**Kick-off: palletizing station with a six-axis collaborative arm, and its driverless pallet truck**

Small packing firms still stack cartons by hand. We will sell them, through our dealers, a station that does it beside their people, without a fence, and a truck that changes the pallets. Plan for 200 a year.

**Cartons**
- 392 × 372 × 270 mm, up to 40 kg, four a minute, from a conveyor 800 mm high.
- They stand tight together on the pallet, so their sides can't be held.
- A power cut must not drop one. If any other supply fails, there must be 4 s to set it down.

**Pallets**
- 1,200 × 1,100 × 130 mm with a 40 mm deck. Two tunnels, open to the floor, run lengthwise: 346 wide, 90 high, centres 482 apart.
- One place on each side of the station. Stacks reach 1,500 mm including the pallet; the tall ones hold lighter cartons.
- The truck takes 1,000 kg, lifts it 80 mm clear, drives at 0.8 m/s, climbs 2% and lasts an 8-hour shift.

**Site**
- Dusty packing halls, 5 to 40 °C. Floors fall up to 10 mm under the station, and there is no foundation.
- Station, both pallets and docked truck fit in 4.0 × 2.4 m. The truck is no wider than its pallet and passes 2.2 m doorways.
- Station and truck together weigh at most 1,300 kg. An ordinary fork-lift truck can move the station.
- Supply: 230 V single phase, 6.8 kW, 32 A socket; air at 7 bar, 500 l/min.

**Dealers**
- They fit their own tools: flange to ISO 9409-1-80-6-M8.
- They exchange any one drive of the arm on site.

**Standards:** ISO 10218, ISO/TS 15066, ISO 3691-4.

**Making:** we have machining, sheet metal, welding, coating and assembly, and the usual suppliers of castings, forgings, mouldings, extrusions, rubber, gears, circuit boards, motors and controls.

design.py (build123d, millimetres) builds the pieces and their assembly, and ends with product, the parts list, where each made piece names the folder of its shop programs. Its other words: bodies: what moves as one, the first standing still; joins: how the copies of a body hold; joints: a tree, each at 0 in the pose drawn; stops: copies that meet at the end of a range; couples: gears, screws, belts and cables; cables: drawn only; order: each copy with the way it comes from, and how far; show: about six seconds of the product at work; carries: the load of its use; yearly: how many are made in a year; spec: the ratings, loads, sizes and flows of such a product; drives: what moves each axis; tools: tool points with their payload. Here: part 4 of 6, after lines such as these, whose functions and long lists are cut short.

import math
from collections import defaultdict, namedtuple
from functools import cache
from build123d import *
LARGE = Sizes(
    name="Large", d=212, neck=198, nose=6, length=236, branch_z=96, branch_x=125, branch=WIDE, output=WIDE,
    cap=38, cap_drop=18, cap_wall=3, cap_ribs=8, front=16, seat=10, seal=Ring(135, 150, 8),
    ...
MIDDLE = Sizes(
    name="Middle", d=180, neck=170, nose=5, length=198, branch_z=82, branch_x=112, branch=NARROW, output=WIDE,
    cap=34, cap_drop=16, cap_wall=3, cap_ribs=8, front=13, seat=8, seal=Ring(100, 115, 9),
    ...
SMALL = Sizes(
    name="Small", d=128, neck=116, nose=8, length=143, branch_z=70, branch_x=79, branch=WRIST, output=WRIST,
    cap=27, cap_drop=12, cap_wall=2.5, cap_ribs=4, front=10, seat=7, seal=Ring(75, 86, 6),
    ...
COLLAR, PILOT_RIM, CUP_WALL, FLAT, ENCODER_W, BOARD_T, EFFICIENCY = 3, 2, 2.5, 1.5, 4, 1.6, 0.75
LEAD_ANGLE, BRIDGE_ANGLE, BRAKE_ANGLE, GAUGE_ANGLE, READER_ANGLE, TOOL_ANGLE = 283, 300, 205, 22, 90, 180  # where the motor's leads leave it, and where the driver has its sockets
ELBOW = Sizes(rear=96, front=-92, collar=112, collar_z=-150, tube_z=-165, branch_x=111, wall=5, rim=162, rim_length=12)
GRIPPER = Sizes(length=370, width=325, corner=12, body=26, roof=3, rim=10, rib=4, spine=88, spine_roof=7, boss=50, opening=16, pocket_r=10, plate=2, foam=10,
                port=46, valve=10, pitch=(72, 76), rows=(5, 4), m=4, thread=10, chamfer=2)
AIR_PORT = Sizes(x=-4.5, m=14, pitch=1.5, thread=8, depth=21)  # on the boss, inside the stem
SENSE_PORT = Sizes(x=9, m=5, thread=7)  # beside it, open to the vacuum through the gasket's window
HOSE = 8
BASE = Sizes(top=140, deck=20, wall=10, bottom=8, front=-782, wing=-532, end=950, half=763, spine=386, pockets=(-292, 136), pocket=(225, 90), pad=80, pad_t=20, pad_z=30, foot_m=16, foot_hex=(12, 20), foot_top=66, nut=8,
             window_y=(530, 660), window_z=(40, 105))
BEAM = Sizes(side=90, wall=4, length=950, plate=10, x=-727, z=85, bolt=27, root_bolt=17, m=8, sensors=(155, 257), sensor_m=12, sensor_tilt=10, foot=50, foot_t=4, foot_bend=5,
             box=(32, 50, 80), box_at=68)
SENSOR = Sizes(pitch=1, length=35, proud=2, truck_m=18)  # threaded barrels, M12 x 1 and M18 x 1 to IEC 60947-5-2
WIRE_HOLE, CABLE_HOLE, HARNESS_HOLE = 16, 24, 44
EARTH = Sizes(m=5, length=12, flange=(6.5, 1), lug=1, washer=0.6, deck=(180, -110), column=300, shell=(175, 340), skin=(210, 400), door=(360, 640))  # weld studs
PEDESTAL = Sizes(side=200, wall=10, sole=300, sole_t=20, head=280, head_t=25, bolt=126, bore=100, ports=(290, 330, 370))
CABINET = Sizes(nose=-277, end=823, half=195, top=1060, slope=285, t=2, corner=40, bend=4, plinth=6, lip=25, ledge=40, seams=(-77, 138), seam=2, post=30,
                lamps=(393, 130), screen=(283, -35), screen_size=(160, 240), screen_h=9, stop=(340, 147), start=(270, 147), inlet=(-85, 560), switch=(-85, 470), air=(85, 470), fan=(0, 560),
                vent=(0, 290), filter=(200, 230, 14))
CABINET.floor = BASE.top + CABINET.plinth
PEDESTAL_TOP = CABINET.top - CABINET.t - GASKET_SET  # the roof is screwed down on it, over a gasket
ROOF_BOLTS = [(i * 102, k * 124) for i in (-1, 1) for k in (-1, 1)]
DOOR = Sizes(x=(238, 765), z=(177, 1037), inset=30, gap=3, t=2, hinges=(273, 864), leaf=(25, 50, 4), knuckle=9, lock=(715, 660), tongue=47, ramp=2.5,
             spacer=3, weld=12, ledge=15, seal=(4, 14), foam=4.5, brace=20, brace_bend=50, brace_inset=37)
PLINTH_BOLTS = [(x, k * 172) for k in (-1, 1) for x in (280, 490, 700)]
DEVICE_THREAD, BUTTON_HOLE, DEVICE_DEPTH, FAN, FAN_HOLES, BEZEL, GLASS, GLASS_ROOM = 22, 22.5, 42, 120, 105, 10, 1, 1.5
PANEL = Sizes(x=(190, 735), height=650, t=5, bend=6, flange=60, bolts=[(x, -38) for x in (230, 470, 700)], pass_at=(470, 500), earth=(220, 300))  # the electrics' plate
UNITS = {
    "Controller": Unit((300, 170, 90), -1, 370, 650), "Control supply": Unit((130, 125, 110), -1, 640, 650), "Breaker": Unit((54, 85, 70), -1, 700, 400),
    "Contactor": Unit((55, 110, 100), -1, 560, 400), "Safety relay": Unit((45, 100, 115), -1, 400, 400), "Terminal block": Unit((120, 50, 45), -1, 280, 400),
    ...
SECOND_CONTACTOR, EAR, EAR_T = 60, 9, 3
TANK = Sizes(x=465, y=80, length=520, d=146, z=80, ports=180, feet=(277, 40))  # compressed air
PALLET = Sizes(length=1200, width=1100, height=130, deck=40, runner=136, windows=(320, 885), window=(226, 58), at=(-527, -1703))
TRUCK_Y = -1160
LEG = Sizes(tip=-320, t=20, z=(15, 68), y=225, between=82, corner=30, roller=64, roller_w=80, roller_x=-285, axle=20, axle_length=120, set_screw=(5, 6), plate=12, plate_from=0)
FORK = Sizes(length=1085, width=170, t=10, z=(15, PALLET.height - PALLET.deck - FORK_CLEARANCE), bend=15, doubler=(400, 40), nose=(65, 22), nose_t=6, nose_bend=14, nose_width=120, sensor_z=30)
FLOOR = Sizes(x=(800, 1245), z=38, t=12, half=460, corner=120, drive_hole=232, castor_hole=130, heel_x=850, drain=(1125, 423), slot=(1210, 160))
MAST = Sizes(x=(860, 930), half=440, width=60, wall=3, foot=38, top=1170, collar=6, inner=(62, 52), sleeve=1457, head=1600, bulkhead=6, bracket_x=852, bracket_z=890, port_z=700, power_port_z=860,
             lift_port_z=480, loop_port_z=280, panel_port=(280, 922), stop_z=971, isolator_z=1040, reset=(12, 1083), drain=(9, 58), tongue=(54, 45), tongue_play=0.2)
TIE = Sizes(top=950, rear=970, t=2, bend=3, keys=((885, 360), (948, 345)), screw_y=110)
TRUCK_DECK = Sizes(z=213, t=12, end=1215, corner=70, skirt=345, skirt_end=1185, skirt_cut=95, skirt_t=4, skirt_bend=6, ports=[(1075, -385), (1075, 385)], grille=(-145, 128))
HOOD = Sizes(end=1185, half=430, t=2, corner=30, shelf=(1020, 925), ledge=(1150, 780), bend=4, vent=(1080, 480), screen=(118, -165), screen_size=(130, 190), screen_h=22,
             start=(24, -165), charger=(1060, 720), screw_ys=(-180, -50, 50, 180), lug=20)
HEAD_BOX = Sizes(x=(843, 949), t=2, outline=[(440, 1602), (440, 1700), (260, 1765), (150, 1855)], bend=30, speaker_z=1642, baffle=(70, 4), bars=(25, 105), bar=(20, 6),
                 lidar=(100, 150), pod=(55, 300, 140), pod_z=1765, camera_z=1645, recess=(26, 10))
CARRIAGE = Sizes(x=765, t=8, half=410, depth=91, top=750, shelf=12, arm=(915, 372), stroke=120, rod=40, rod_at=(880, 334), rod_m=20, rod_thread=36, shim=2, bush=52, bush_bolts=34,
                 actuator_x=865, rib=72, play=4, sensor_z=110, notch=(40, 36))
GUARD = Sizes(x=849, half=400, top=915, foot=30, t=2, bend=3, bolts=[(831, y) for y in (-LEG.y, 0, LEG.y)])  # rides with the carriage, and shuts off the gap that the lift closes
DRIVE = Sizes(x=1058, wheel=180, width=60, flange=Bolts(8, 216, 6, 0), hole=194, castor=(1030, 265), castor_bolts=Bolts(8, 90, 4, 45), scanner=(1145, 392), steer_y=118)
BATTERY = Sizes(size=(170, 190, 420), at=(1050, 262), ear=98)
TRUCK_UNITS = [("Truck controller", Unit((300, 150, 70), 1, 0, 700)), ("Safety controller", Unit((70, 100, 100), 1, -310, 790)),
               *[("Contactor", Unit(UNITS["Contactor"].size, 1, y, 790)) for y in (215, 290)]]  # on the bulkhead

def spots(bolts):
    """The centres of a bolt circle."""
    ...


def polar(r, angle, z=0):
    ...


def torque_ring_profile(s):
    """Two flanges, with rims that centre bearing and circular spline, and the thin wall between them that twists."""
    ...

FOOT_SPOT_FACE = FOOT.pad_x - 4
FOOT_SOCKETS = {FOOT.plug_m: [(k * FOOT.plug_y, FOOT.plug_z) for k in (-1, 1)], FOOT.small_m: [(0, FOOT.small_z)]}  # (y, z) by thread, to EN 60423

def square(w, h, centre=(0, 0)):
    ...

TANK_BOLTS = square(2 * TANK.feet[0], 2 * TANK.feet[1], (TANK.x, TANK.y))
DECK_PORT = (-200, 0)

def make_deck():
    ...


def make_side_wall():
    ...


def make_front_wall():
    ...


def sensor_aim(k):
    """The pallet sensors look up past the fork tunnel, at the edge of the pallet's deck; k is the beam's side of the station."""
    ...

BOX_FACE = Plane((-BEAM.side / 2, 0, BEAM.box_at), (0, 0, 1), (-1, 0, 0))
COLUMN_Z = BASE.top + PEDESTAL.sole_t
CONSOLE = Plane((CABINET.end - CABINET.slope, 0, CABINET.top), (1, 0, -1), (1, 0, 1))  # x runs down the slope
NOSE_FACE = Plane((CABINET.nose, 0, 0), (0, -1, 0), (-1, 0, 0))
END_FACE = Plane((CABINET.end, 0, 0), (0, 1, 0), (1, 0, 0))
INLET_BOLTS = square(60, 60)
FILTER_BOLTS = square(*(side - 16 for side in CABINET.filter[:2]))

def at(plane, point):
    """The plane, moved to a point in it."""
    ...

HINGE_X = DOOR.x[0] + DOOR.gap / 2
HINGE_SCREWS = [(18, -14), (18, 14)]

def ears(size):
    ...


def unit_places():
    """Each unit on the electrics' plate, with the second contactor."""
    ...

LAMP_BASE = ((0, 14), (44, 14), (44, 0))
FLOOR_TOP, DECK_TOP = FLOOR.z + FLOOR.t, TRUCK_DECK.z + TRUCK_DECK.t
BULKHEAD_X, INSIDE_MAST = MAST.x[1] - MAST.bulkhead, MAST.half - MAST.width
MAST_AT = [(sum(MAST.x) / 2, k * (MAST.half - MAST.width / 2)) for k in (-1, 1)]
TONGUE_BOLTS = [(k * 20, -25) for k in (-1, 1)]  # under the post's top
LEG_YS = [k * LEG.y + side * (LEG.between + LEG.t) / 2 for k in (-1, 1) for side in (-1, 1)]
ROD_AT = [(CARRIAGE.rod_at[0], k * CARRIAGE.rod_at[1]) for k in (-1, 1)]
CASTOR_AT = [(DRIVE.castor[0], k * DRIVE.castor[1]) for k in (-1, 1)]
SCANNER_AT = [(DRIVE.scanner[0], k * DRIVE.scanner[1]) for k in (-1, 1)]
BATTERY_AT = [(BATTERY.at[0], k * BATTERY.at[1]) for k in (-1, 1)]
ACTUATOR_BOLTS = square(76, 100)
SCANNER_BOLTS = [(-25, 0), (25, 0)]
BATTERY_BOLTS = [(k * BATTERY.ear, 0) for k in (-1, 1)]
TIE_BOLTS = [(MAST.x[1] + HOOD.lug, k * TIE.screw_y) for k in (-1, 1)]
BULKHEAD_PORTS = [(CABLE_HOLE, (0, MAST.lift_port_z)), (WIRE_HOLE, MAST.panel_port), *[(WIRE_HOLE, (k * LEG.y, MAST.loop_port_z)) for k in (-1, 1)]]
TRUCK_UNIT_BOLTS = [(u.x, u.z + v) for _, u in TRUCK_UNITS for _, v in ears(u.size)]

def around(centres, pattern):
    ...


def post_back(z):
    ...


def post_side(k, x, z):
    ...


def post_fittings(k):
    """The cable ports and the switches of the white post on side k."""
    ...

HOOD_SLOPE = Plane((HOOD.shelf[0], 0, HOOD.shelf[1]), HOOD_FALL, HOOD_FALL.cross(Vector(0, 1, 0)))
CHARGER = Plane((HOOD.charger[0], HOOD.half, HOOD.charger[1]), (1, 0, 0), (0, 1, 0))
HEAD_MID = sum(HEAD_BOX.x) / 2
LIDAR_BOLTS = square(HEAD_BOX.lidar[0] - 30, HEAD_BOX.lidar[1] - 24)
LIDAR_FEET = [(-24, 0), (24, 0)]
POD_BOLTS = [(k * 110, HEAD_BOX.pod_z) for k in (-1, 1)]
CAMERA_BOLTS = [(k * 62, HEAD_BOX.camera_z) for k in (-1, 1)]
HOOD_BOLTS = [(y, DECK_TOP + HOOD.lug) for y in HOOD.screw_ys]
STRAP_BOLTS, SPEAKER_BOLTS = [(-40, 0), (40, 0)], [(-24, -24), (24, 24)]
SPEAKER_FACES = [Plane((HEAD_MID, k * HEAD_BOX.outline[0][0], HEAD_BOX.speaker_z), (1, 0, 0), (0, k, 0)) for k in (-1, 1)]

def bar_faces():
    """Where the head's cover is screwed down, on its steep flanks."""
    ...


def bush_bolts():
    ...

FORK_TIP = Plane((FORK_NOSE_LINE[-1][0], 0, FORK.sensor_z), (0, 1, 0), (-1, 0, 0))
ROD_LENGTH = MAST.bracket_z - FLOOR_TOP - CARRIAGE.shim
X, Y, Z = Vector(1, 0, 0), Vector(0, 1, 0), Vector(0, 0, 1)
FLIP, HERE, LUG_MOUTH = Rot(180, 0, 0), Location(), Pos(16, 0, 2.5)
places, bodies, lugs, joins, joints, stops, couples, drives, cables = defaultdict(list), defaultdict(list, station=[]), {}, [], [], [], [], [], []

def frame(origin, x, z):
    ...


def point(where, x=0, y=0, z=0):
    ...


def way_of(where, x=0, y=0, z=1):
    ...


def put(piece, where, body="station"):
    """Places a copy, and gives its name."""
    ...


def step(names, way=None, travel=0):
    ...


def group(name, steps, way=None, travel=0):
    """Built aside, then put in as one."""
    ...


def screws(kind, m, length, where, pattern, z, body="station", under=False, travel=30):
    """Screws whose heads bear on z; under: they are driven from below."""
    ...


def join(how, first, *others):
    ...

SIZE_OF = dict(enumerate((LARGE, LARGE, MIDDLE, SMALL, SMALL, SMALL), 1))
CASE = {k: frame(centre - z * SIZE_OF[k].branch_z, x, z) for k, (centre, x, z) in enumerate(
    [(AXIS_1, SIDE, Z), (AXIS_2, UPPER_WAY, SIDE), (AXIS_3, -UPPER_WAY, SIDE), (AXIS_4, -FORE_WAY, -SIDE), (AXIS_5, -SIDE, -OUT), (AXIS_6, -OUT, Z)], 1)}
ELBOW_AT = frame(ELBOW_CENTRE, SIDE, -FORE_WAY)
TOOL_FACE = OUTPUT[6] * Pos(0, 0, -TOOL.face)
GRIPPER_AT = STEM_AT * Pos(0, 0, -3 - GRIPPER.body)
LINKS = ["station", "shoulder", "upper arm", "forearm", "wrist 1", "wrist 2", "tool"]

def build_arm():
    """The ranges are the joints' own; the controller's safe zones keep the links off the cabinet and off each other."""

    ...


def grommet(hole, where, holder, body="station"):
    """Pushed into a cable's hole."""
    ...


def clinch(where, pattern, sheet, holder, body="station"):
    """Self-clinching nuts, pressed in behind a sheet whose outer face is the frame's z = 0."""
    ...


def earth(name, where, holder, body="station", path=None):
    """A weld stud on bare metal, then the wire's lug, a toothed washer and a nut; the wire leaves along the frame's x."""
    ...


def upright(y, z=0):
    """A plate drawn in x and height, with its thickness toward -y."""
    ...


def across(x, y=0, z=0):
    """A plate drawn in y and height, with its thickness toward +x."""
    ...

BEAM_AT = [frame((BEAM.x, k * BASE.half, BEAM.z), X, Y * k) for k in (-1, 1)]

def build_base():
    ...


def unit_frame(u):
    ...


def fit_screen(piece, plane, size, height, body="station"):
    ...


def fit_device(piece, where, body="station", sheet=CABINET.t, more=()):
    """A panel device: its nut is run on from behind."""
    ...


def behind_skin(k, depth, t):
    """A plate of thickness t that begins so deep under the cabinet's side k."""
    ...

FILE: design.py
def build_cabinet():
    c = CABINET
    plate, front = put("Electrics plate", HERE), upright(-PANEL.t / 2)
    electrics = [step(plate), grommet(HARNESS_HOLE, front * Pos(*PANEL.pass_at), plate)]
    for name, u in unit_places():
        electrics += [step(put(name, unit_frame(u)), Y * u.side, 30), screws("Screw", 5, 8, unit_frame(u), ears(u.size), EAR_T)]
    bond = front * Pos(*PANEL.earth) * Rot(0, 0, 90)
    lugs["plate"] = "station", bond * LUG_MOUTH
    electrics += [step(put("Cable lug", bond), -Y, 15), step(put("Toothed washer", bond * Pos(0, 0, EARTH.lug)), -Y, 15), screws("Screw", EARTH.m, 8, bond, [(0, 0)], EARTH.lug + EARTH.washer)]
    steps = [step(put("Air tank", Pos(TANK.x, TANK.y, BASE.top)), Z, 30), screws("Screw", 8, 16, HERE, TANK_BOLTS, BASE.top + 5, travel=160),
             *group("electrics", electrics, -Y, 30), screws("Screw", 8, 16, HERE, PANEL.bolts, BASE.top + PANEL.t)]

    plinth, nose, roof = put("Plinth", Pos(0, 0, BASE.top)), put("Nose skin", HERE), put("Roof", HERE)
    skin_ys = (c.t - c.half, c.half)
    middles, sides = ([put(piece, upright(y)) for y in skin_ys] for piece in ("Middle skin", "Side skin"))
    posts = [[put("Cabinet post", Pos(x, k * (c.half - c.t - c.post / 2), c.floor)) for x in c.seams] for k in (-1, 1)]
    join("weld", plinth, nose, roof, *middles, *sides, *posts[0], *posts[1])  # TIG, ground flush outside
    join("weld", roof, nose, *middles, *sides)
    for k in (0, 1):
        join("weld", middles[k], *posts[k])
        join("weld", sides[k], posts[k][1])
        join("weld", nose, posts[k][0])
    inlet, switch, air, vent = (at(NOSE_FACE, (-y, z)).location for y, z in (c.inlet, c.switch, c.air, c.vent))
    fan = at(END_FACE, c.fan).location
    shell, wired = [step(plinth), step(posts[0] + posts[1], Z, 30), *group("nose", [step(nose), clinch(inlet, INLET_BOLTS, c.t, nose)], -X, 250)], []
    for k, middle, side in zip((-1, 1), middles, sides):
        spacer, ledge = put("Door spacer", behind_skin(k, c.t, DOOR.spacer)), put("Door frame", behind_skin(k, c.t + DOOR.spacer, c.t))
        join("weld", spacer, side, ledge)
        skin = [step(side), step(spacer, Y * -k, 10), step(ledge, Y * -k, 10), *[clinch(frame((HINGE_X, k * c.half, z), X, Y * k), [(-u, v) for u, v in HINGE_SCREWS], c.t, side) for z in DOOR.hinges]]
        for name, (x, z) in {f"skin {k}": EARTH.skin, **({"shell": EARTH.shell} if k < 0 else {})}.items():
            stud, *stack = earth(name, frame((x, k * (c.half - c.t), z), Z, Y * -k), side, path=[[0, -30 * k, 0], [200, 0, 0], [0, 80 * k, 0]])
            skin.append(stud)
            wired += stack
        shell += [step(middle, Y * k, 30), *group(f"side {k}", skin, Y * k, 40)]
    shell += [step(roof, Z + X, 30), *wired]
    shell += [*fit_screen("Touch screen", at(CONSOLE, c.screen), c.screen_size, c.screen_h), *fit_device("Stop button", at(CONSOLE, c.stop).location),
              *fit_device("Start button", at(CONSOLE, c.start).location), *fit_device("Main switch", switch), *fit_device("Air inlet", air)]
    for k in (-1, 1):
        where = Pos(c.lamps[0], k * c.lamps[1], c.top)
        shell += fit_device("Lamp base", where, more=[put("Lamp dome", where * Pos(0, 0, LAMP_BASE[0][1]))])
    shell += [step(put("Mains inlet", inlet), -X, 40), screws("Screw", 4, 10, inlet, INLET_BOLTS, 5),
              {"put": [put("Fan", fan * Pos(0, 0, -c.t))], "path": [[-80, 0, 0], [0, 0, -520]]}, screws("Button screw", 4, 10, fan, square(FAN_HOLES, FAN_HOLES), 0)]
    shell += [{"put": [put("Inlet filter", vent * Pos(0, 0, -c.t))], "path": [[80, 0, 0], [0, 0, -300]]}, screws("Button screw", 4, 10, vent, FILTER_BOLTS, 0)]
    steps += [*group("cabinet", shell, Z, 950), screws("Button screw", 6, 12, HERE, ROOF_BOLTS, c.top)]
    for k in (-1, 1):  # through the doorways
        steps.append({"put": screws("Screw", 8, 20, HERE, [(x, y) for x, y in PLINTH_BOLTS if y * k > 0], c.floor)["put"], "path": [[0, 0, 70], [0, 70 * k, 0]]})

    for k, name in ((-1, "front"), (1, "back")):
        door, lock, out = f"{name} door", f"{name} lock", Y * k
        face = frame((0, k * c.half, 0), X, out)
        leaf, brace, gasket = (put(piece, behind_skin(k, depth, t), door) for piece, depth, t in (("Door", 0, DOOR.t), ("Door brace", DOOR.t, DOOR.brace), ("Door gasket", DOOR.t, DOOR.foam)))
        join("weld", leaf, brace)
        join("glue", leaf, gasket)
        lock_at = face * Pos(DOOR.lock[0], -k * DOOR.lock[1])
        insert, tongue = put("Lock insert", lock_at, lock), put("Lock tongue", lock_at, lock)
        hinges = [face * Pos(HINGE_X, -k * z) for z in DOOR.hinges]
        barrel = fit_device("Lock body", lock_at, door, DOOR.t, [insert])
        door_steps = [step(leaf), step(brace, -out, 10), step(gasket, -out, 30), *barrel, step(tongue, -out, 20), screws("Button screw", 5, 10, lock_at * Pos(0, 0, -20), [(0, 0)], 0, lock, under=True)]
        door_steps += earth(door, frame((EARTH.door[0], k * (c.half - DOOR.t), EARTH.door[1]), -X, -out), leaf, door)
        for where in hinges:
            door_steps += [clinch(where, HINGE_SCREWS, DOOR.t, leaf, door), step([put("Hinge fixed leaf", where), put("Hinge door leaf", where, door)], out, 20),
                           screws("Button screw", 4, 8, where, HINGE_SCREWS, DOOR.leaf[2], door)]
        steps += [*group(door, door_steps), *[screws("Button screw", 4, 8, where, [(-u, v) for u, v in HINGE_SCREWS], DOOR.leaf[2]) for where in hinges]]
        steps[-3] = {"put": [f"@{door}"], "turn": {"at": [DOOR.x[1] - DOOR.ledge, k * (c.half - DOOR.t), DOOR.lock[1]], "axis": [0, 0, 1], "angle": -3 * k}, "path": [[-14, 0, 0], [0, k * 80, 0]]}
        joints.append({"name": door, "type": "hinge", "on": "station", "moves": door, "at": point(hinges[0], z=DOOR.knuckle / 2 + 0.5), "axis": [0, 0, k], "range": [0, 165],
                       "after": {lock: 90}, "holds_by": [tongue, sides[k > 0]]})
        joints.append({"name": lock, "type": "hinge", "on": door, "moves": lock, "at": point(lock_at), "axis": [0, 1, 0], "holds_by": [insert, barrel[0]["put"][0]]})  # the bought lock's own spring and quarter-turn stop aren't drawn
    return steps


TRUCK = Pos(0, TRUCK_Y, 0)


def truck_part(piece, where=HERE, body="truck"):
    return put(piece, TRUCK * where, body)


def truck_bolts(m, length, pattern, z, where=HERE, body="truck", under=False, kind="Screw"):
    return screws(kind, m, length, TRUCK * where, pattern, z, body, under)


def build_head():
    """The upper mast is a weldment of its own. It is plugged into the white posts and wired, and then its cover is screwed on."""
    h, t, part, bolts = HEAD_BOX, "truck", truck_part, truck_bolts
    below = [part("Red collar", Pos(x, y, MAST.top)) for x, y in MAST_AT]
    inner_faces = [frame((x, k * INSIDE_MAST, MAST.top), X * k, Y * -k) for (x, _), k in zip(MAST_AT, (-1, 1))]
    portal = [step(below)]
    for collar, face in zip(below, inner_faces):
        tongues = [part("Mast tongue", face * Pos(0, 0, -depth)) for depth in (MAST.wall + MAST.collar, MAST.width - MAST.wall - MAST.tongue_play)]
        join("weld", collar, *tongues)
        portal.append(step(tongues, -Z, 20))
    for piece, z in (("Upper post", MAST.top + MAST.collar), ("Sleeve collar", MAST.sleeve), ("Mast sleeve", MAST.sleeve + MAST.collar)):
        pair = [part(piece, Pos(x, y, z)) for x, y in MAST_AT]
        joins.extend([a, b, "weld"] for a, b in zip(below, pair))
        portal.append(step(pair, Z, 30))
        below = pair
    floor, cheeks = part("Head floor", Pos(0, 0, MAST.head)), [part("Head front cheek", across(h.x[0])), part("Head rear cheek", across(h.x[1] - h.t))]
    bars = [part("Head bar", face.location * Pos(0, 0, -h.t - h.bar[1])) for face in bar_faces()]
    baffle_at = [face.location * Pos(0, 0, -h.t - h.baffle[1]) for face in SPEAKER_FACES]
    bars += [part("Speaker baffle", where) for where in baffle_at]
    join("weld", floor, *below, *cheeks)
    front, rear, lidar_at = frame((h.x[0], 0, 0), -Y, -X), across(h.x[1]), Pos(HEAD_MID, 0, h.outline[-1][1])
    portal += [step(floor, Z, 30), step(cheeks[1], X, 30), step(bars, -X, 30), step(cheeks[0], -X, 30)]
    for cheek in cheeks:
        join("weld", cheek, *bars)
    for piece, cheek, face, pattern in (("Camera", cheeks[1], rear, CAMERA_BOLTS), ("Signal pod", cheeks[1], rear, POD_BOLTS), ("Camera", cheeks[0], front, CAMERA_BOLTS)):
        where = face * Pos(0, pattern[0][1])  # the second camera looks down over the forks
        portal += [clinch(TRUCK * face, pattern, h.t, cheek, t), grommet(CABLE_HOLE, TRUCK * where * Pos(0, 0, -h.t) * FLIP, cheek, t), step(part(piece, where), way_of(face), 20), bolts(4, 8, pattern, 4, face)]
    for where in baffle_at:
        portal += [step(part("Speaker", where), Z, 120), bolts(4, 8, SPEAKER_BOLTS, -4, where, under=True)]
    strap = part("Head strap")
    lidar = [step(part("Lidar plate", lidar_at)), step(part("Lidar", lidar_at * Pos(0, 0, MAST.collar)), Z, 20), bolts(4, 12, LIDAR_FEET, 0, lidar_at, under=True, kind="Sunk screw")]
    cover = [step(strap), clinch(TRUCK * lidar_at, LIDAR_BOLTS, h.t, strap, t), *group("lidar", lidar, Z, 20), bolts(4, 10, LIDAR_BOLTS, MAST.collar, lidar_at),
             grommet(CABLE_HOLE, TRUCK * lidar_at * Pos(0, 0, -h.t) * FLIP, strap, t)]
    return [*group("upper mast", portal, Z, 60), *[bolts(6, 10, TONGUE_BOLTS, 0, face, kind="Button screw") for face in inner_faces],
            *group("head cover", cover, Z, 100), *[bolts(4, 8, STRAP_BOLTS, 0, face.location, kind="Button screw") for face in SPEAKER_FACES + bar_faces()]]


def build_truck():
    c, t, part, bolts = CARRIAGE, "truck", truck_part, truck_bolts
    floor, skirt, deck = part("Truck floor", Pos(0, 0, FLOOR.z)), part("Skirt", Pos(0, 0, FLOOR_TOP)), part("Truck deck", Pos(0, 0, TRUCK_DECK.z))
    bulkhead, legs = part("Bulkhead", across(BULKHEAD_X)), [part("Leg", upright(y + LEG.t / 2)) for y in LEG_YS]
    post_at = [Pos(x, y, MAST.foot) for x, y in MAST_AT]
    posts, bracket = [part(piece, where) for piece, where in zip(("Mast post", "Switch post"), post_at)], part("Rod bracket", Pos(0, 0, MAST.bracket_z))
    hood_lugs = [part("Hood lug", across(HOOD.end - HOOD.t - MAST.bulkhead, y, DECK_TOP)) for y in HOOD.screw_ys]
    tie_lugs = [part("Hood lug", frame((MAST.x[1], y, TIE.top - TIE.t), Y, -Z)) for _, y in TIE_BOLTS]
    plates = [[part("Leg plate", Pos(0, k * LEG.y, z)) for k in (-1, 1)] for z in (LEG.z[0], FLOOR_TOP)]
    join("weld", floor, *legs, bulkhead, skirt, *posts, *plates[1])
    join("weld", bulkhead, *posts, bracket, deck, *tie_lugs)
    join("weld", deck, skirt, *hood_lugs)
    for n, leg in enumerate(legs):
        join("weld", leg, bulkhead, bracket, *[pair[n // 2] for pair in plates])
    steps = group("chassis", [step(floor), step(legs, Z, 50), step(plates[0], -Z, 30), step(plates[1], -X, 1300), step(bulkhead, X, 30), step(posts, -X, 80), step(skirt, X, 30), step(deck, Z, 30),
                              step(hood_lugs + tie_lugs, Z, 30), step(bracket, -X, 80)])
    steps += [grommet(hole, TRUCK * across(MAST.x[1], *place), bulkhead, t) for hole, place in BULKHEAD_PORTS]
    steps += [grommet(WIRE_HOLE, TRUCK * Pos(x, y, DECK_TOP), deck, t) for x, y in TRUCK_DECK.ports]
    for k, post, where in zip((-1, 1), posts, post_at):
        ports, switches = post_fittings(k)
        steps += [grommet(CABLE_HOLE, TRUCK * where * plane.location, post, t) for plane in ports]
        for piece, plane in switches.items():
            switch, nut = fit_device(piece, TRUCK * where * plane.location, t, MAST.wall)
            steps += [switch, {"put": nut["put"], "path": [list(plane.z_dir * -DEVICE_DEPTH), [0, 0, 230]]}]  # down the open post
    for k in (-1, 1):
        where, name = frame((LEG.roller_x, k * LEG.y, LEG.roller / 2), X, Y), f"{'left' if k < 0 else 'right'} roller"
        axle = part("Roller axle", where * Pos(0, 0, -LEG.axle_length / 2))
        join("press", axle, *legs[k + 1:k + 3])  # only a light drive fit, which the set screws lock
        steps += [step(part("Fork roller", where * Pos(0, 0, -LEG.roller_w / 2), name), Z, 90), step(axle, Y * k, 130),
                  bolts(*LEG.set_screw, [(LEG.roller_x, y) for y in LEG_YS[k + 1:k + 3]], (LEG.roller - LEG.axle) / 2 - LEG.set_screw[1], under=True, kind="Set screw")]
        joints.append({"name": name, "type": "hinge", "on": t, "moves": name, "at": point(TRUCK * where), "axis": [0, 1, 0]})
    for (x, y), name in zip(CASTOR_AT, ("left castor", "right castor")):
        steps += [step([part("Castor plate", Pos(x, y, 0)), part("Castor swivel", Pos(x, y, 0), name)], -Z, 220), bolts(8, 16, spots(DRIVE.castor_bolts), TRUCK_DECK.z - 6, Pos(x, y, 0), under=True)]
        joints.append({"name": name, "type": "hinge", "on": t, "moves": name, "at": point(TRUCK, x, y, TRUCK_DECK.z - 30), "axis": [0, 0, 1]})
    drive_at, wheel_at = Pos(DRIVE.x, 0, 0), frame((DRIVE.x, 0, DRIVE.wheel / 2), X, Y)
    ring, gearbox, wheel = part("Drive ring", drive_at), part("Drive gearbox", drive_at, "steering"), part("Drive wheel", wheel_at, "drive wheel")
    steps += [step([ring, gearbox, wheel], Z, 240), screws("Screw", 8, 20, TRUCK * drive_at, spots(DRIVE.flange), DECK_TOP + 10, t, travel=290)]
    joints.append({"name": "steering", "type": "hinge", "on": t, "moves": "steering", "at": point(TRUCK * drive_at, z=DECK_TOP + 25), "axis": [0, 0, 1], "range": [-90, 90]})
    joints.append({"name": "drive wheel", "type": "hinge", "on": "steering", "moves": "drive wheel", "at": point(TRUCK * wheel_at), "axis": [0, 1, 0]})
    drives.append({"joint": "steering", "by": [ring, gearbox], "rated": 60, "peak": 150, "speed": 60})
    drives.append({"joint": "drive wheel", "by": [gearbox, wheel], "rated": 85, "peak": 240, "speed": 640, "brake": True})

    ram_at = Pos(c.actuator_x, 0, FLOOR_TOP)
    case, ram = part("Lift actuator", ram_at), part("Lift ram", ram_at, "forks")
    steps += [step([case, ram], -X, 200), bolts(8, 25, ACTUATOR_BOLTS, 12, ram_at)]
    back, forks = part("Backrest", across(c.x), "forks"), [part("Fork", Pos(c.x, k * LEG.y, 0), "forks") for k in (-1, 1)]
    flanges = [upright(k * LEG.y + side * (FORK.width - FORK.t) / 2 + FORK.t / 2) for k in (-1, 1) for side in (-1, 1)]
    sides = [part("Carriage side", upright(y), "forks") for y in (c.t - c.half, c.half)] + [part("Carriage rib", where, "forks") for where in flanges]
    heels, doublers = ([part(piece, upright(k * LEG.y + side * (FORK.width / 2 - inset) + thick / 2), "forks") for k in (-1, 1) for side in (-1, 1)]
                       for piece, inset, thick in (("Fork heel", FORK.t, 2 * FORK.t), ("Fork doubler", 1.5 * FORK.t, FORK.t)))
    nose_at = [Pos(c.x - FORK.length, k * LEG.y, 0) for k in (-1, 1)]
    noses = [part("Fork nose", where, "forks") for where in nose_at]
    sensors = [part("Fork sensor", where, "forks") for where in (*[nose * FORK_TIP.location for nose in nose_at], *[frame((c.x, k * LEG.y, c.sensor_z), Y, -X) for k in (-1, 1)])]
    for k in (0, 1):
        join("weld", forks[k], noses[k], *doublers[2 * k:2 * k + 2])
    shelf_zs = LEG.z[1], c.top - c.shelf
    shelves = [part(piece, Pos(0, 0, z), "forks") for piece, z in zip(("Lower shelf", "Upper shelf"), shelf_zs)]
    join("weld", back, *forks, *sides, *shelves, *heels, *doublers)
    join("weld", shelves[0], *sides, *heels)
    join("weld", shelves[1], *sides)
    carriage = [step(back), step(shelves, X, 30), step(sides, X, 170), step(heels, -Z, 60), step(forks, -X, 30), step(doublers, -Z, 50), step(noses, -X, 20), step(sensors, -X, 40)]
    bushes = []
    for z in shelf_zs:
        bushes = [part("Guide bush", Pos(x, y, z + c.shelf), "forks") for x, y in ROD_AT]
        carriage += [step(bushes, Z, 40), bolts(6, 16, around(ROD_AT, bush_bolts()), z + c.shelf + 6, body="forks")]
    carriage.append(step([part("Guide rod", Pos(x, y, FLOOR_TOP)) for x, y in ROD_AT], Z, 750))
    steps += [*group("carriage", carriage, -X, 1350), bolts(c.rod_m, 40, ROD_AT, FLOOR.z, under=True),
              step([part("Rod shim", Pos(x, y, FLOOR_TOP + ROD_LENGTH)) for x, y in ROD_AT], -X, 60), bolts(c.rod_m, 40, ROD_AT, MAST.bracket_z + FLOOR.t),
              bolts(12, 30, [(c.actuator_x, 0)], c.top, body="forks"), step(part("Lift guard", body="forks"), -X, 100), bolts(6, 12, GUARD.bolts, c.top + GUARD.t, body="forks", kind="Button screw")]
    joints.append({"name": "fork lift", "type": "slide", "on": t, "moves": "forks", "at": point(TRUCK, *ROD_AT[0], c.top), "axis": [0, 0, 1], "range": [0, c.stroke]})
    stops.extend([{"joint": "fork lift", "at": 0, "between": [shelves[0], legs[0]]}, {"joint": "fork lift", "at": c.stroke, "between": [bushes[0], bracket]}])
    drives.append({"joint": "fork lift", "by": [case, ram], "rated": 20000, "peak": 25000, "speed": 30, "brake": True})

    steps += [step([part(name, across(MAST.x[1], u.x, u.z)) for name, u in TRUCK_UNITS], X, 30), bolts(5, 8, TRUCK_UNIT_BOLTS, EAR_T, across(MAST.x[1]))]
    for (x, y), k in zip(BATTERY_AT, (-1, 1)):
        steps += [step(part("Battery", Pos(x, y, DECK_TOP)), Z, 60), bolts(8, 16, BATTERY_BOLTS, DECK_TOP + 4, Pos(x, y, 0))]
    for (x, y), k in zip(SCANNER_AT, (-1, 1)):
        steps += [step(part("Safety scanner", Pos(x, y, TRUCK_DECK.z)), Y * k, 120), bolts(6, 20, SCANNER_BOLTS, DECK_TOP, Pos(x, y, 0))]
    wall, top = part("Hood wall"), part("Hood top")
    join("weld", wall, top)
    slope = at(HOOD_SLOPE, HOOD.screen)
    hood = [step(wall), step(top, Z, 30), *fit_screen("Truck screen", Plane(TRUCK * slope.location), HOOD.screen_size, HOOD.screen_h, t),
            *fit_device("Start button", TRUCK * at(HOOD_SLOPE, HOOD.start).location, t), *fit_device("Charging socket", TRUCK * CHARGER.location, t)]
    tie = [step(part("Mast tie")), *[move for place in TIE.keys for move in fit_device("Key switch", TRUCK * Pos(*place, TIE.top), t, TIE.t)]]
    steps += [*group("hood", hood, X, 300), bolts(5, 8, HOOD_BOLTS, 0, across(HOOD.end), kind="Button screw"),
              *group("mast tie", tie, Z, 60), bolts(5, 8, TIE_BOLTS, TIE.top, kind="Button screw"), *build_head()]
    pallet = put("Pallet", Pos(*PALLET.at, 0), "forks")
    joints.insert(0, {"name": "travel", "type": "slide", "on": "station", "moves": t, "at": point(TRUCK * wheel_at), "axis": [1, 0, 0], "range": [0, 1500], "after": {"fork lift": c.stroke},
                      "comes_out": True})
    return [step(pallet, Z, 150), *group("truck", steps, X, 1300)]


order = [*build_base(), *build_cabinet(), *build_arm(), *build_truck()]

# ---------------------------------------------------------------- Cables and hoses
#
# Station
#   230 V 32 A: inlet, main switch, breaker, terminal block; from there both supplies, which take 6.8 kW at most.
#   Earth: a wire from the terminal block to the electrics' plate and to a stud on each of deck, pedestal and shell, and one from the shell to each door.
#   48 V 125 A: drive supply, two contactors in series, bus terminals; from there the braking resistor and the arm's four fused feeds.
#     J2 and J3 lifting together at their ratings take 95 A, and the controller plans each move within 125 A.
#     The buffer battery hangs on the drive supply's output, ahead of the contactors. When the control supply reports a power cut, the arm sets the carton down on it, and then the contactors drop.
#   24 V 10 A, buffered by a battery: control supply; controller, safety relay, screen, fan, lamps, air valve, pressure switch, pallet sensors, the foot's sockets, the arm's data cable.
#   The stop button breaks both channels of the safety relay: the drives brake the arm, then both contactors and both safe-torque-off lines drop; either line closes the brakes.
#     Drivers and encoders live on from 24 V, even without mains. While the start button is held with the contactors open, both lines are raised, and the joint chosen on the screen has its brake released.
#   Air, 7 bar, 420 l/min while it grips: inlet, service unit with non-return valve, tank, air valve, hose, four ejectors. They draw 300 l/min at -0.35 bar, which holds 1160 N.
#     The valve stays as it is without power. If the air fails, the pressure switch has the carton set down, and the tank holds it for 5 s.
# Arm
#   The motors draw 61, 34 and 16 A at their rated torque, and 81, 56 and 28 A at their peak.
#   Each feed is two silicone cores: J1 and J2 10 mm2, fused at 80 A; J3 6 mm2 and the wrist 6 mm2, fused at 50 A. The wrist's goes on from driver to driver.
#   The data cable (CAN, two safe-torque-off lines, 24 V) is plugged at each driver, and ends in a terminating plug. Feeds, data cable and hose unplug in the cabinet, and come away with the arm.
#   Each driver makes its own 12 V, 5 V and 3.3 V, and has sockets for the motor (three wires), the brake (two wires, pulsed to 24 V),
#   the encoder reader (six cores and a screen) and the gauge bridge (four cores); J6's reads the gripper's vacuum sensor (three cores). Only sockets with like pins take the same plug.
# Truck
#   48 V 100 A: two batteries, each with its fuse and plug; isolator; two contactors in series; vehicle controller (three drives);
#     traction motor with brake, steering motor, lift actuator with brake; charging socket.
#   24 V 5 A, from a converter in the controller that is fed ahead of the contactors: safety controller, scanners, lidar, cameras, fork sensors, signal pod, speakers, screen, buttons.
#   Stop buttons and scanners have two channels each to the safety controller, which drops both contactors and watches their mirror contacts.
#   Forks first, the truck creeps at 0.3 m/s and sounds its warning; the front camera and the sensors in the fork tips stop it, and those in the backrest tell that the pallet is on.
# Outside the arm each line is a whole cable with all its cores, but for the 48 V rails. All are drawn up to their sockets without plugs, ties and spare loops

MAINS, POWER, SIGNAL, GREEN, AIR = "grey rubber", "orange rubber", "black rubber", "green rubber", "blue plastic"


def spot(body, place, way):
    return [body, [round(v, 2) for v in Vector(place)], [round(v, 4) for v in Vector(way).normalized()]]


def bent(body, corners, d):
    """Straight runs between corners, with bends of three diameters and a little more."""
    corners = [Vector(c) for c in corners]
    corners = [c for k, c in enumerate(corners) if k == 0 or (c - corners[k - 1]).length > 0.01]
    ways = [(b - a).normalized() for a, b in zip(corners, corners[1:])]
    through = [spot(body, corners[0], ways[0])]
    for corner, a, b in zip(corners[1:], ways, ways[1:]):
        lead = 3.3 * d * math.tan(math.radians(a.get_angle(b)) / 2)
        if lead > 0.5:
            through += [spot(body, corner - a * lead, a), spot(body, corner + b * lead, b)]
    return [*through, spot(body, corners[-1], ways[-1])]


def backward(through):
    return [[body, place, [-v for v in way]] for body, place, way in through[::-1]]


def lay(d, finish, *runs):
    cables.append({"d": d, "finish": finish, "through": [p for run in runs for p in run]})


# The arm's loom. Each strand keeps its lane: u is toward the outside of the arch over a driver, v along the housing's y
Strand = namedtuple("Strand", "d finish u v")
AIR_LINE, DATA_LINE = Strand(HOSE, AIR, 3, 0), Strand(5, SIGNAL, -2.2, -5.3)
FEEDS = {1: [Strand(5.5, POWER, 11, v) for v in (-3.5, 3.5)], 2: [Strand(5.5, POWER, 3, v) for v in (-7.5, 7.5)],
         3: [Strand(4.5, POWER, -2.5, v) for v in (10, 14.5)], 4: [Strand(4.5, POWER, -4.5, 0), Strand(4.5, POWER, -2.5, 5.2)]}
# Its middle, as corners (x, z, radius): up the shaft, over the driver, down the stator carrier's flat, and out along the branch
LOOM = {LARGE: [(0, 200), (0, 245, 30), (88, 245, 30), (88, 150, 32), (114, 108, 32), (131, LARGE.branch_z, 32), (150, LARGE.branch_z)],
        MIDDLE: [(0, 165), (0, 205, 26), (74.5, 205, 26), (74.5, 128, 32), (118, MIDDLE.branch_z, 32), (150, MIDDLE.branch_z)],
        SMALL: [(0, 120), (0, 159, 22.5), (50, 144.7, 22.5), (50, SMALL.branch_z, 28.5), (90, SMALL.branch_z)]}
DATA_PLUG_HEIGHT = 9


def loom(body, where, line, strand):
    """A strand along a line that lies in the frame's x and z: a list of its points for each corner."""
    corners, runs = [Vector(p[0], 0, p[1]) for p in line], []
    ways = [(b - a).normalized() for a, b in zip(corners, corners[1:])]

    def beside(place, way):
        return spot(body, point(where, *(place + way.cross(Y) * strand.u + Y * strand.v)), way_of(where, *way))

    for corner, (*_, radius), a, b in zip(corners[1:], line[1:], ways, ways[1:]):
        half = math.radians(a.get_angle(b)) / 2
        lead, bulge = radius * math.tan(half), radius / math.cos(half) - radius
        runs.append([beside(corner - a * lead, a), beside(corner + (b - a).normalized() * bulge, (a + b).normalized()), beside(corner + b * lead, b)])
    return [[beside(corners[0], ways[0])], *runs, [beside(corners[-1], ways[-1])]]


def case_body(k):
    return LINKS[k if k < 3 else k - 1]


def in_case(k, corners, d):
    return bent(case_body(k), [point(CASE[k], *corner) for corner in corners], d)


def right_through(k, strand):
    """From the rear of a joint's shaft to its branch."""
    return [p for run in loom(case_body(k), CASE[k], LOOM[SIZE_OF[k]], strand) for p in run]


def plug_of(s, strand, side):
    """Where a strand enters its plug on the driver; side 0 is the shaft's plug, 1 the branch's."""
    top = s.z_board + BOARD_T
    if strand is DATA_LINE:
        return Vector(*s.data_plugs[side], top + DATA_PLUG_HEIGHT)
    pole = next(pair.index(strand) for pair in FEEDS.values() if strand in pair)
    return Vector(*s.plugs[side], top + s.plug_height - 3) + Y * (pole - 0.5) * s.plug_pitch


def shaft_to_driver(k, strand):
    s = SIZE_OF[k]
    plug = plug_of(s, strand, 0)
    return in_case(k, [(-strand.u, strand.v, LOOM[s][0][1]), (-strand.u, strand.v, plug.Z), plug], strand.d)


def driver_to_branch(k, strand):
    s = SIZE_OF[k]
    plug, line = plug_of(s, strand, 1), LOOM[s]
    if s is SMALL:  # the wrist's channel takes the strands in one row
        x, y, z = line[2][0] + 2, {DATA_LINE: -7, FEEDS[4][0]: 6.5, FEEDS[4][1]: 11}[strand], s.branch_z + strand.u
        return in_case(k, [plug, (x, y, plug.Z), (x, y, z + 27), (s.branch_x - 12, strand.v, z), (line[-1][0], strand.v, z)], strand.d)
    x = line[2][0] + strand.u
    return in_case(k, [plug, (x, strand.v, plug.Z), (x, strand.v, s.z_brake)], strand.d) + [p for run in loom(case_body(k), CASE[k], line, strand)[3:] for p in run]


def twisted(k, first, second):
    """Joins two runs through a joint's hollow shaft, where the loom winds about the axis."""
    a, b = (Vector(point(CASE[k].inverse(), *p[1])) for p in (first[-1], second[0]))
    start, end = (math.degrees(math.atan2(p.Y, p.X)) for p in (a, b))
    wind, r = (end - start + 181) % 360 - 181, math.hypot(a.X, a.Y)
    helix = [spot(LINKS[k - 1] if share < 0.5 else LINKS[k], point(CASE[k], *polar(r, start + wind * share, a.Z + (b.Z - a.Z) * share)),
                  way_of(CASE[k], *polar(r * math.radians(wind), start + wind * share + 90, b.Z - a.Z))) for share in (0.15, 0.35, 0.65, 0.85)]
    return [*first, *helix, *second]


def wire_joint(k):
    """The leads of a joint's own motor, brake, encoder and gauge."""
    s = SIZE_OF[k]
    top, rim, out = s.z_board + BOARD_T, s.board / 2 + 3, polar(1, LEAD_ANGLE)

    def plug_in(d, corners, angle, aside=0):
        """A lead goes on up past the driver's rim, and over into its socket."""
        shift = polar(aside, angle + 90)
        lay(d, SIGNAL, in_case(k, [Vector(c) + shift for c in (*corners, polar(rim, angle, top + 6), polar(s.socket_r, angle, top + 6))], d))

    for phase in (-1, 0, 1):
        start, shift, high = out * (s.brake + s.wire + 1) / 2 + polar(phase * s.wire, LEAD_ANGLE + 90), polar(phase * s.phase_pitch, BRIDGE_ANGLE + 90), top + s.plug_height - 3
        riser = polar(max(rim + s.wire, s.phase_r + 3.5 * s.wire), BRIDGE_ANGLE) + shift
        lay(s.wire, POWER, in_case(k, [start + Z * (s.z_plate - 2), start + Z * s.z_plate], s.wire),
            in_case(k, [riser + Z * (high - 3.4 * s.wire), riser + Z * high, polar(s.phase_r, BRIDGE_ANGLE, high) + shift], s.wire))
    for aside in (-1, 1):
        plug_in(1.5, [polar(r, BRAKE_ANGLE, s.z_back - 5) for r in (s.brake / 2, rim)], BRAKE_ANGLE, aside)
    plug_in(2, [polar(r, READER_ANGLE, s.z_back + 2) for r in (s.encoder / 2 + 10.4, rim)], READER_ANGLE)
    z, notch, seat, beside = s.z_cup + s.cup / 2, s.od / 2 + 1.3, s.z_carrier + s.carrier, polar(rim, GAUGE_ANGLE)
    flat = s.rim / 2 - s.channel + 1.5
    plug_in(1.6, [(torque_ring_profile(s)[5][0] / 2 + 0.8, 0, z), (notch, 0, z), (notch, 0, seat + 3), (flat, 6, seat + 16), (flat, beside.Y, seat + 28), (flat, beside.Y, s.z_back), beside + Z * s.z_spreader], GAUGE_ANGLE)


def terminal(name, along=0, second=False):
    u = UNITS[name]
    return Vector(u.x + along + SECOND_CONTACTOR * second, u.side * (PANEL.t / 2 + 0.7 * u.size[2]), u.z + u.size[1] / 2 - 5)


def square_run(a, b, d):
    """From one point to another in a plane before the units: first along x, then along z."""
    return [a, b] if min(abs(a.X - b.X), abs(a.Z - b.Z)) < 7 * d else [a, Vector(b.X, a.Y, a.Z), b]


def in_lane(place, lane):
    return Vector(place.X, math.copysign(lane, place.Y), place.Z)


def patch(d, finish, a, b, lane, shift=(0, 0)):
    """Between two units; through the plate's hole if they are on different sides."""
    if a.Y * b.Y > 0:
        middle = square_run(in_lane(a, lane), in_lane(b, lane), d)
    else:
        near, far = (Vector(PANEL.pass_at[0] + shift[0], math.copysign(lane, end.Y), PANEL.pass_at[1] + shift[1]) for end in (a, b))
        middle = [*square_run(in_lane(a, lane), near, d), *square_run(far, in_lane(b, lane), d)]
    lay(d, finish, bent("station", [a, *middle, b], d))


def feed(d, finish, a, lane, *corners):
    """From a unit to a device in the cabinet's skin; the first corner is (x, z) in the lane."""
    start = in_lane(a, lane)
    lay(d, finish, bent("station", [a, *square_run(start, Vector(corners[0][0], start.Y, corners[0][1]), d), *corners[1:]], d))


def behind(where, depth, lead):
    """The last two corners of a cable that ends behind a panel device."""
    return Vector(point(where, z=-depth - lead)), Vector(point(where, z=-depth))


def wire_cabinet():
    c, t = CABINET, terminal
    inlet, switch, air = (at(NOSE_FACE, (-y, z)).location for y, z in (c.inlet, c.switch, c.air))
    lay(10, MAINS, bent("station", [*behind(inlet, 22, 60)[::-1], *behind(switch * Pos(0, 5), DEVICE_DEPTH, 40)], 8))
    feed(10, MAINS, t("Breaker", 12), 150, (-120, c.switch[1] - 5), *behind(switch * Pos(0, -5), DEVICE_DEPTH, 50))
    patch(10, MAINS, t("Breaker", -12), t("Terminal block", 45), 140)
    patch(6, MAINS, t("Terminal block", 25), t("Control supply", 20), 130)
    patch(10, MAINS, t("Terminal block", 5), t("Drive supply", -30), 164, (-10, 9))
    plate, deck, column, shell = (Vector(point(lugs[name][1])) for name in ("plate", "deck", "column", "shell"))
    bar = [t("Terminal block", along) for along in (-55, -50, -45, -40)]
    feed(4, GREEN, bar[0], 70, (plate.X, plate.Z + 40), plate + Z * 40, plate)
    feed(4, GREEN, bar[1], -deck.Y, (bar[1].X, deck.Z), deck)
    feed(4, GREEN, bar[2], -column.Y, (bar[2].X, column.Z), column)
    feed(4, GREEN, bar[3], 160, (shell.X, bar[3].Z), (shell.X, shell.Y, bar[3].Z), shell)
    for k, door in ((-1, "front door"), (1, "back door")):  # hangs along the hinges, and twists there
        on_door, on_skin, y = lugs[door][1], lugs[f"skin {k}"][1], k * (c.half - 30)
        lay(4, GREEN, [spot(door, point(on_door), -X), spot(door, (HINGE_X + 60, y, EARTH.door[1]), -X), spot(door, (HINGE_X + 20, y, EARTH.door[1] - 30), -Z), spot("station", (HINGE_X + 20, y, EARTH.skin[1] + 90), -Z),
                       spot("station", point(on_skin), -Z)])
    patch(10, POWER, t("Drive supply", 120), t("Contactor", -12), 170, (11, 4))
    patch(10, POWER, t("Contactor", 10), t("Contactor", 20, True), 125)
    patch(10, POWER, t("Contactor", -12, True), t("Bus terminals", 85), 152)
    patch(10, POWER, t("Drive supply", 90), t("Bus terminals", 70), 158, (4, -10))
    patch(6, POWER, t("Bus terminals", 55), t("Braking resistor"), 138, (-10, -10))
    for pole, along in ((8, -115), (23, -100)):  # straight up to the supply's output
        patch(10, POWER, t("Buffer battery", pole), t("Drive supply", along), 164)
    for a, b, lane in ((t("Control supply", -20), t("Controller", 130), 124), (t("Control supply"), t("Safety relay", 15), 134), (t("Controller", -20), t("Safety relay", 5), 140),
                       (t("Safety relay", -5), t("Contactor"), 146), (t("Safety relay", -15), t("Contactor", 0, True), 158), (t("Controller", -130), t("Bus terminals", 20), 146)):
        patch(4, SIGNAL, a, b, lane)
    patch(4, SIGNAL, t("Controller", 10), t("Air valve", -15), 120, (8, 12))
    patch(4, SIGNAL, t("Controller", 50), t("Air service unit"), 110, (2, 14))
    roomy = BASE.top + PANEL.height + 90  # over the plate
    for k, along in ((-1, 20), (1, 30)):
        feed(3, SIGNAL, t("Controller", along), 100, (c.lamps[0] + 10 * k, roomy), *behind(Pos(c.lamps[0], k * c.lamps[1], c.top), DEVICE_DEPTH, 60))
    feed(5, SIGNAL, t("Controller", 110), 135, (600, 800), *behind(at(CONSOLE, (c.screen[0] - 40, c.screen[1] - 40)).location, 30, 30))
    for source, place, z in ((t("Safety relay", 20), c.stop, 830), (t("Controller", 90), c.start, 850)):
        feed(4, SIGNAL, source, 152, (560, z), (560, place[1], z), *behind(at(CONSOLE, place).location, DEVICE_DEPTH, 25))
    feed(3, SIGNAL, t("Controller", 120), 130, (760, c.fan[1] + 40), (760, -58, c.fan[1] + 40), (c.end - c.t - 38, -58, c.fan[1] + 40))
    for k, where in zip((-1, 1), BEAM_AT):
        tube, lane = where * Pos(0, 0, BEAM.plate), 130 + 4 * k
        box = Vector(point(tube * BOX_FACE.location))
        feed(5, SIGNAL, t("Controller", -110 - 4 * k), lane, (140, 240), (DECK_PORT[0], -lane, 240), (DECK_PORT[0], 4 * k, 240), (DECK_PORT[0], 4 * k, 110), (BEAM.x, 4 * k, 110),
             (BEAM.x, k * 500, 110), (BEAM.x, k * 680, BEAM.z), (BEAM.x, box.Y, BEAM.z), box)
        for z, aside in zip(BEAM.sensors, (-6, 6)):
            tail = [Vector(BEAM.side / 2, 0, z) - sensor_aim(k) * (SENSOR.length + lead) for lead in (0, 20)]
            lay(4, SIGNAL, bent("station", [point(tube, *p) for p in (*tail, (tail[1].X, aside, BEAM.box_at), (-BEAM.side / 2, aside, BEAM.box_at))], 4))
    z = COLUMN_Z + PEDESTAL.ports[2] + 6
    for y, height in (place for sockets in FOOT_SOCKETS.values() for place in sockets):
        feed(4, SIGNAL, t("Controller", -70 + y / 4), 110, (150, z), (150, y / 5, z), (35, y / 5, z), (35, y, PEDESTAL_TOP + height), (FOOT_SPOT_FACE - 12, y, PEDESTAL_TOP + height))
    service, valve, tank_top = t("Air service unit", 40), t("Air valve", 20), BASE.top + TANK.z + TANK.d / 2 + 12
    feed(10, AIR, t("Air service unit", -40), 135, (-120, c.air[1]), *behind(air, DEVICE_DEPTH, 50))
    for start, x in ((service, TANK.x + TANK.ports), (valve, TANK.x - TANK.ports)):
        lay(HOSE, AIR, bent("station", [start, in_lane(start, 100), (x, TANK.y, tank_top + 50), (x, TANK.y, tank_top)], HOSE))


def wire_arm():
    def from_cabinet(start, strand, port, lift=0):
        """Through a port of the column, and up to the foot."""
        foot, lane = Vector(point(CASE[1], -strand.u, strand.v)), math.copysign(125 + strand.v, start.Y)
        y, z, x = 0.4 * strand.v, COLUMN_Z + PEDESTAL.ports[port] + lift, 150 + strand.v
        return bent("station", [start, *square_run(in_lane(start, abs(lane)), Vector(x, lane, z), strand.d), (x, y, z), (foot.X, y, z), (foot.X, foot.Y, z + 200), (foot.X, foot.Y, foot.Z - 30)], strand.d)

    def along_arm(run, strand, first, last):
        """Carries a run on from joint first, right through those between, to the driver of joint last."""
        for k in range(first + 1, min(last, 6) + 1):
            if k < 3:
                run = twisted(k, run, shaft_to_driver(k, strand) if k == last else right_through(k, strand))
                continue
            onward = backward(driver_to_branch(k, strand) if k == last else right_through(k, strand))
            if k == 4:
                onward = [p for bend in loom("forearm", ELBOW_AT, [(ELBOW.branch_x - 20, 0), (0, 0, 45), (0, -300)], strand._replace(u=-strand.u, v=-strand.v)) for p in bend] + onward
            run = run + onward if k == 3 else twisted(k - 1, run, onward)
        return run

    def onward_from(k, strand):
        return along_arm(driver_to_branch(k, strand) if k < 3 else backward(shaft_to_driver(k, strand)), strand, k, k + 1)

    def down_stem(port, z):
        return [spot("tool", point(TOOL_FACE, 0.7 * port.x), -Z), spot("tool", point(GRIPPER_AT, port.x, 0, GRIPPER.body + 40), -Z), spot("tool", point(GRIPPER_AT, port.x, 0, GRIPPER.body + z), -Z)]

    lay(HOSE, AIR, along_arm(from_cabinet(terminal("Air valve"), AIR_LINE, 2, -4), AIR_LINE, 0, 7), down_stem(AIR_PORT, 5))
    for k, pair in FEEDS.items():
        for pole, strand in enumerate(pair):
            lay(strand.d, POWER, along_arm(from_cabinet(terminal("Bus terminals", 20 * k + 8 * pole - 110), strand, k // 3, 3 - 6 * (k % 2)), strand, 0, k))
    for strand in FEEDS[4]:
        for k in (4, 5):
            lay(strand.d, POWER, onward_from(k, strand))
    lay(DATA_LINE.d, SIGNAL, along_arm(from_cabinet(terminal("Bus terminals"), DATA_LINE, 1), DATA_LINE, 0, 1))
    for k in SIZE_OF:
        wire_joint(k)
        if k < 6:
            lay(DATA_LINE.d, SIGNAL, onward_from(k, DATA_LINE))
    high = SMALL.z_board + BOARD_T + 6
    lay(2.5, SIGNAL, in_case(6, [polar(SMALL.socket_r, TOOL_ANGLE, high), (0, 6, high), (0, 6, LOOM[SMALL][0][1]), (5, 3, SMALL.z_spline)], 2.5), down_stem(SENSE_PORT, 22))


def wire_truck():
    h, (controller, safety, first, second) = HEAD_BOX, (u for _, u in TRUCK_UNITS)

    def on(u, along=0, drop=0):
        return Vector(MAST.x[1] + 0.7 * u.size[2], u.x + along, u.z + u.size[1] / 2 - 5 - drop)

    def route(corners, d, body="truck"):
        return bent(body, [Vector(c) + Y * TRUCK_Y for c in corners], d)

    def run(d, finish, start, lane, *corners, end=()):
        """From a unit's terminals out to x = lane, and on."""
        lay(d, finish, route([start, (lane, start.Y, start.Z), *corners], d), end)

    def up_post(d, start, lane, k, port, x, *corners):
        """On through a post's cable port, and up the post at x."""
        y, z = MAST_AT[k > 0][1] + port[0], MAST.port_z + port[1]
        run(d, SIGNAL, start, lane, (lane, y, start.Z), (lane, y, z), (x, y, z), (x, y, z + 100), *corners)

    top, (post_x, post_y) = on(controller).Z, MAST_AT[1]
    minus, plus = ([Vector(x + 40 * side, y, DECK_TOP + BATTERY.size[2] + 12) for x, y in BATTERY_AT] for side in (-1, 1))
    for k, pole in zip((-1, 1), minus):
        run(8, POWER, on(controller, k * 140), 1065, (1065, k * 140, pole.Z + 35), pole + Z * 35, pole)
    lay(8, POWER, route([plus[0], plus[0] + Z * 40, plus[1] + Z * 40, plus[1]], 8))

    def to_isolator(side):
        y, z = post_y + 4.5 * side, MAST.power_port_z
        return [(post_x, y, z), (post_x, post_y + 18 * side, z + 70), (post_x, post_y + 18 * side, MAST.stop_z + 25), (post_x, post_y + 5 * side, MAST.isolator_z - 8)]

    lay(8, POWER, route([plus[1], plus[1] + Z * 90, (1040, post_y + 4.5, 790), (1010, post_y + 4.5, MAST.power_port_z), *to_isolator(1)], 8))
    run(8, POWER, on(second, 15), 1060, (1060, post_y - 4.5, on(second).Z), (985, post_y - 4.5, MAST.power_port_z), *to_isolator(-1))
    run(8, POWER, on(second, -8), 1045, (1045, on(first, 8).Y, on(first).Z), on(first, 8))
    run(8, POWER, on(first, -15), 1060, (1060, 128, top), on(controller, 128))
    run(4, POWER, on(second, 22), 1075, (1075, 116, top), on(controller, 116))
    for contactor, along, lane in ((first, 24, 1036), (second, 16, 1042)):
        run(4, SIGNAL, on(safety, along), lane, (lane, -260, 790), (lane, 150, 790), (lane, on(contactor, -22).Y, on(contactor).Z), on(contactor, -22))
    run(4, SIGNAL, on(safety, 8), 1050, (1050, -125, top), on(controller, -125))
    run(10, POWER, on(controller), DRIVE.x, (DRIVE.x, 0, DECK_TOP + 400), end=[spot("steering", (DRIVE.x, TRUCK_Y, DECK_TOP + 280), -Z)])
    run(7, POWER, on(controller, 104), DRIVE.x, (DRIVE.x, DRIVE.steer_y, DECK_TOP + 300), (DRIVE.x, DRIVE.steer_y, DECK_TOP + 210))
    run(7, POWER, on(controller, -20), 1030, (1030, -20, 570), (960, -20, 570), (960, 0, MAST.lift_port_z), (CARRIAGE.actuator_x + 40, 0, MAST.lift_port_z))
    run(8, POWER, on(controller, 92), HOOD.charger[0], (HOOD.charger[0], 92, HOOD.charger[1] - 10), *behind(CHARGER.location, DEVICE_DEPTH, 40))
    run(5, SIGNAL, on(controller, -60), 1020, *behind(at(HOOD_SLOPE, HOOD.screen).location, 30, 40))
    run(3, SIGNAL, on(controller, -45), 1008, *behind(at(HOOD_SLOPE, HOOD.start).location, DEVICE_DEPTH, 25))
    (port_y, port_z), (key_x, key_y) = MAST.panel_port, TIE.keys[0]
    run(3, SIGNAL, on(controller, 30), 1006, (1006, 30, 890), (955, port_y, 890), (955, port_y, port_z), (key_x + 25, port_y, port_z), (key_x + 25, key_y, port_z), (key_x + 9.5, key_y, port_z))
    run(3, SIGNAL, on(controller, 36), 1006, (1006, 36, 880), *behind(Pos(*TIE.keys[1], TIE.top), DEVICE_DEPTH, 28))
    for k, (x, y) in zip((-1, 1), TRUCK_DECK.ports):
        post, side, back = Pos(post_x, k * post_y, MAST.foot), k * post_y, MAST.x[0] + 10
        run(5, SIGNAL, on(safety, -4 + 4 * k), x, (x, on(safety).Y, top), (x, y, top - 20), (x, y, TRUCK_DECK.z))
        up_post(4, on(safety, -20 + 4 * k), 1040, k, (-6, 0), back, *behind(post * post_back(MAST.stop_z).location, DEVICE_DEPTH, 18))
        speaker = SPEAKER_FACES[k > 0].from_local_coords((0, 18 * k, -h.t - h.baffle[1] - 25))
        up_post(3, on(controller, k * 52), 1040, k, (6, 0), back, (back, side + 12, MAST.top - 70), (post_x, side, MAST.top + 30), speaker)
        fork_y, port_z = k * LEG.y, MAST.loop_port_z
        tip, under = CARRIAGE.x - FORK.length + FORK_TIP.origin.X + SENSOR.length, FORK.z[1] - FORK.t - 2.5
        leads = {-3: [(CARRIAGE.x + SENSOR.length, fork_y, CARRIAGE.sensor_z), (820, fork_y, CARRIAGE.sensor_z)],
                 3: [(tip, fork_y, FORK.sensor_z), (tip + 12, fork_y, FORK.sensor_z), (tip + 36, fork_y, under), (790, fork_y + 16, under), (790, fork_y + 16, 160), (820, fork_y + 3, 240)]}
        for aside, lead in leads.items():  # a rolling loop between the legs follows the lift
            loop = route([*lead, (820, fork_y + aside, port_z + 160), (900, fork_y + aside, port_z + 160), (900, fork_y + aside, port_z + 120)], 3.5, "forks")
            run(3.5, SIGNAL, on(controller, k * 82 + aside), 1010, (1010, k * 82, 560), (948, k * 140, 520), (948, fork_y + aside, 400), (948, fork_y + aside, port_z), (900, fork_y + aside, port_z),
                (900, fork_y + aside, port_z + 30), end=backward(loop))
    reset = Pos(post_x, post_y, MAST.foot) * post_side(-1, *MAST.reset).location
    up_post(3, on(controller, 44), 1046, 1, (0, 0), MAST.x[0] + 16, (MAST.x[0] + 16, post_y + 22, MAST.isolator_z), *behind(reset, DEVICE_DEPTH, 12))
    recess = h.recess[1]
    for y, k, lift, z, last in ((-72, -1, 6, h.pod_z + 20, (HEAD_MID, 0, h.outline[-1][1] + MAST.collar + recess)), (-66, -1, -6, h.camera_z, (h.x[0] - recess, 0, h.camera_z)),
                                (66, 1, 6, h.pod_z, (h.x[1] + recess, 0, h.pod_z)), (72, 1, -6, h.camera_z, (h.x[1] + recess, 0, h.camera_z))):
        x, side = MAST.x[0] + 18 + lift / 2, k * (post_y - 15)
        up_post(5, on(controller, y), 1040 + lift / 2, k, (0, lift), x, (x, side, MAST.stop_z - 50), (x, side, h.camera_z), (HEAD_MID, k * 200, h.camera_z), (HEAD_MID, 0, z), last)


wire_cabinet()
wire_arm()
wire_truck()

if __name__ == "__main__":
    assembly = Compound(children=[
        *[place * make_deck() for place in places["Deck"]],  # Deck
        *[place * make_side_wall() for place in places["Side wall"]],  # Side wall
        *[place * make_front_wall() for place in places["Front wall"]],  # Front wall
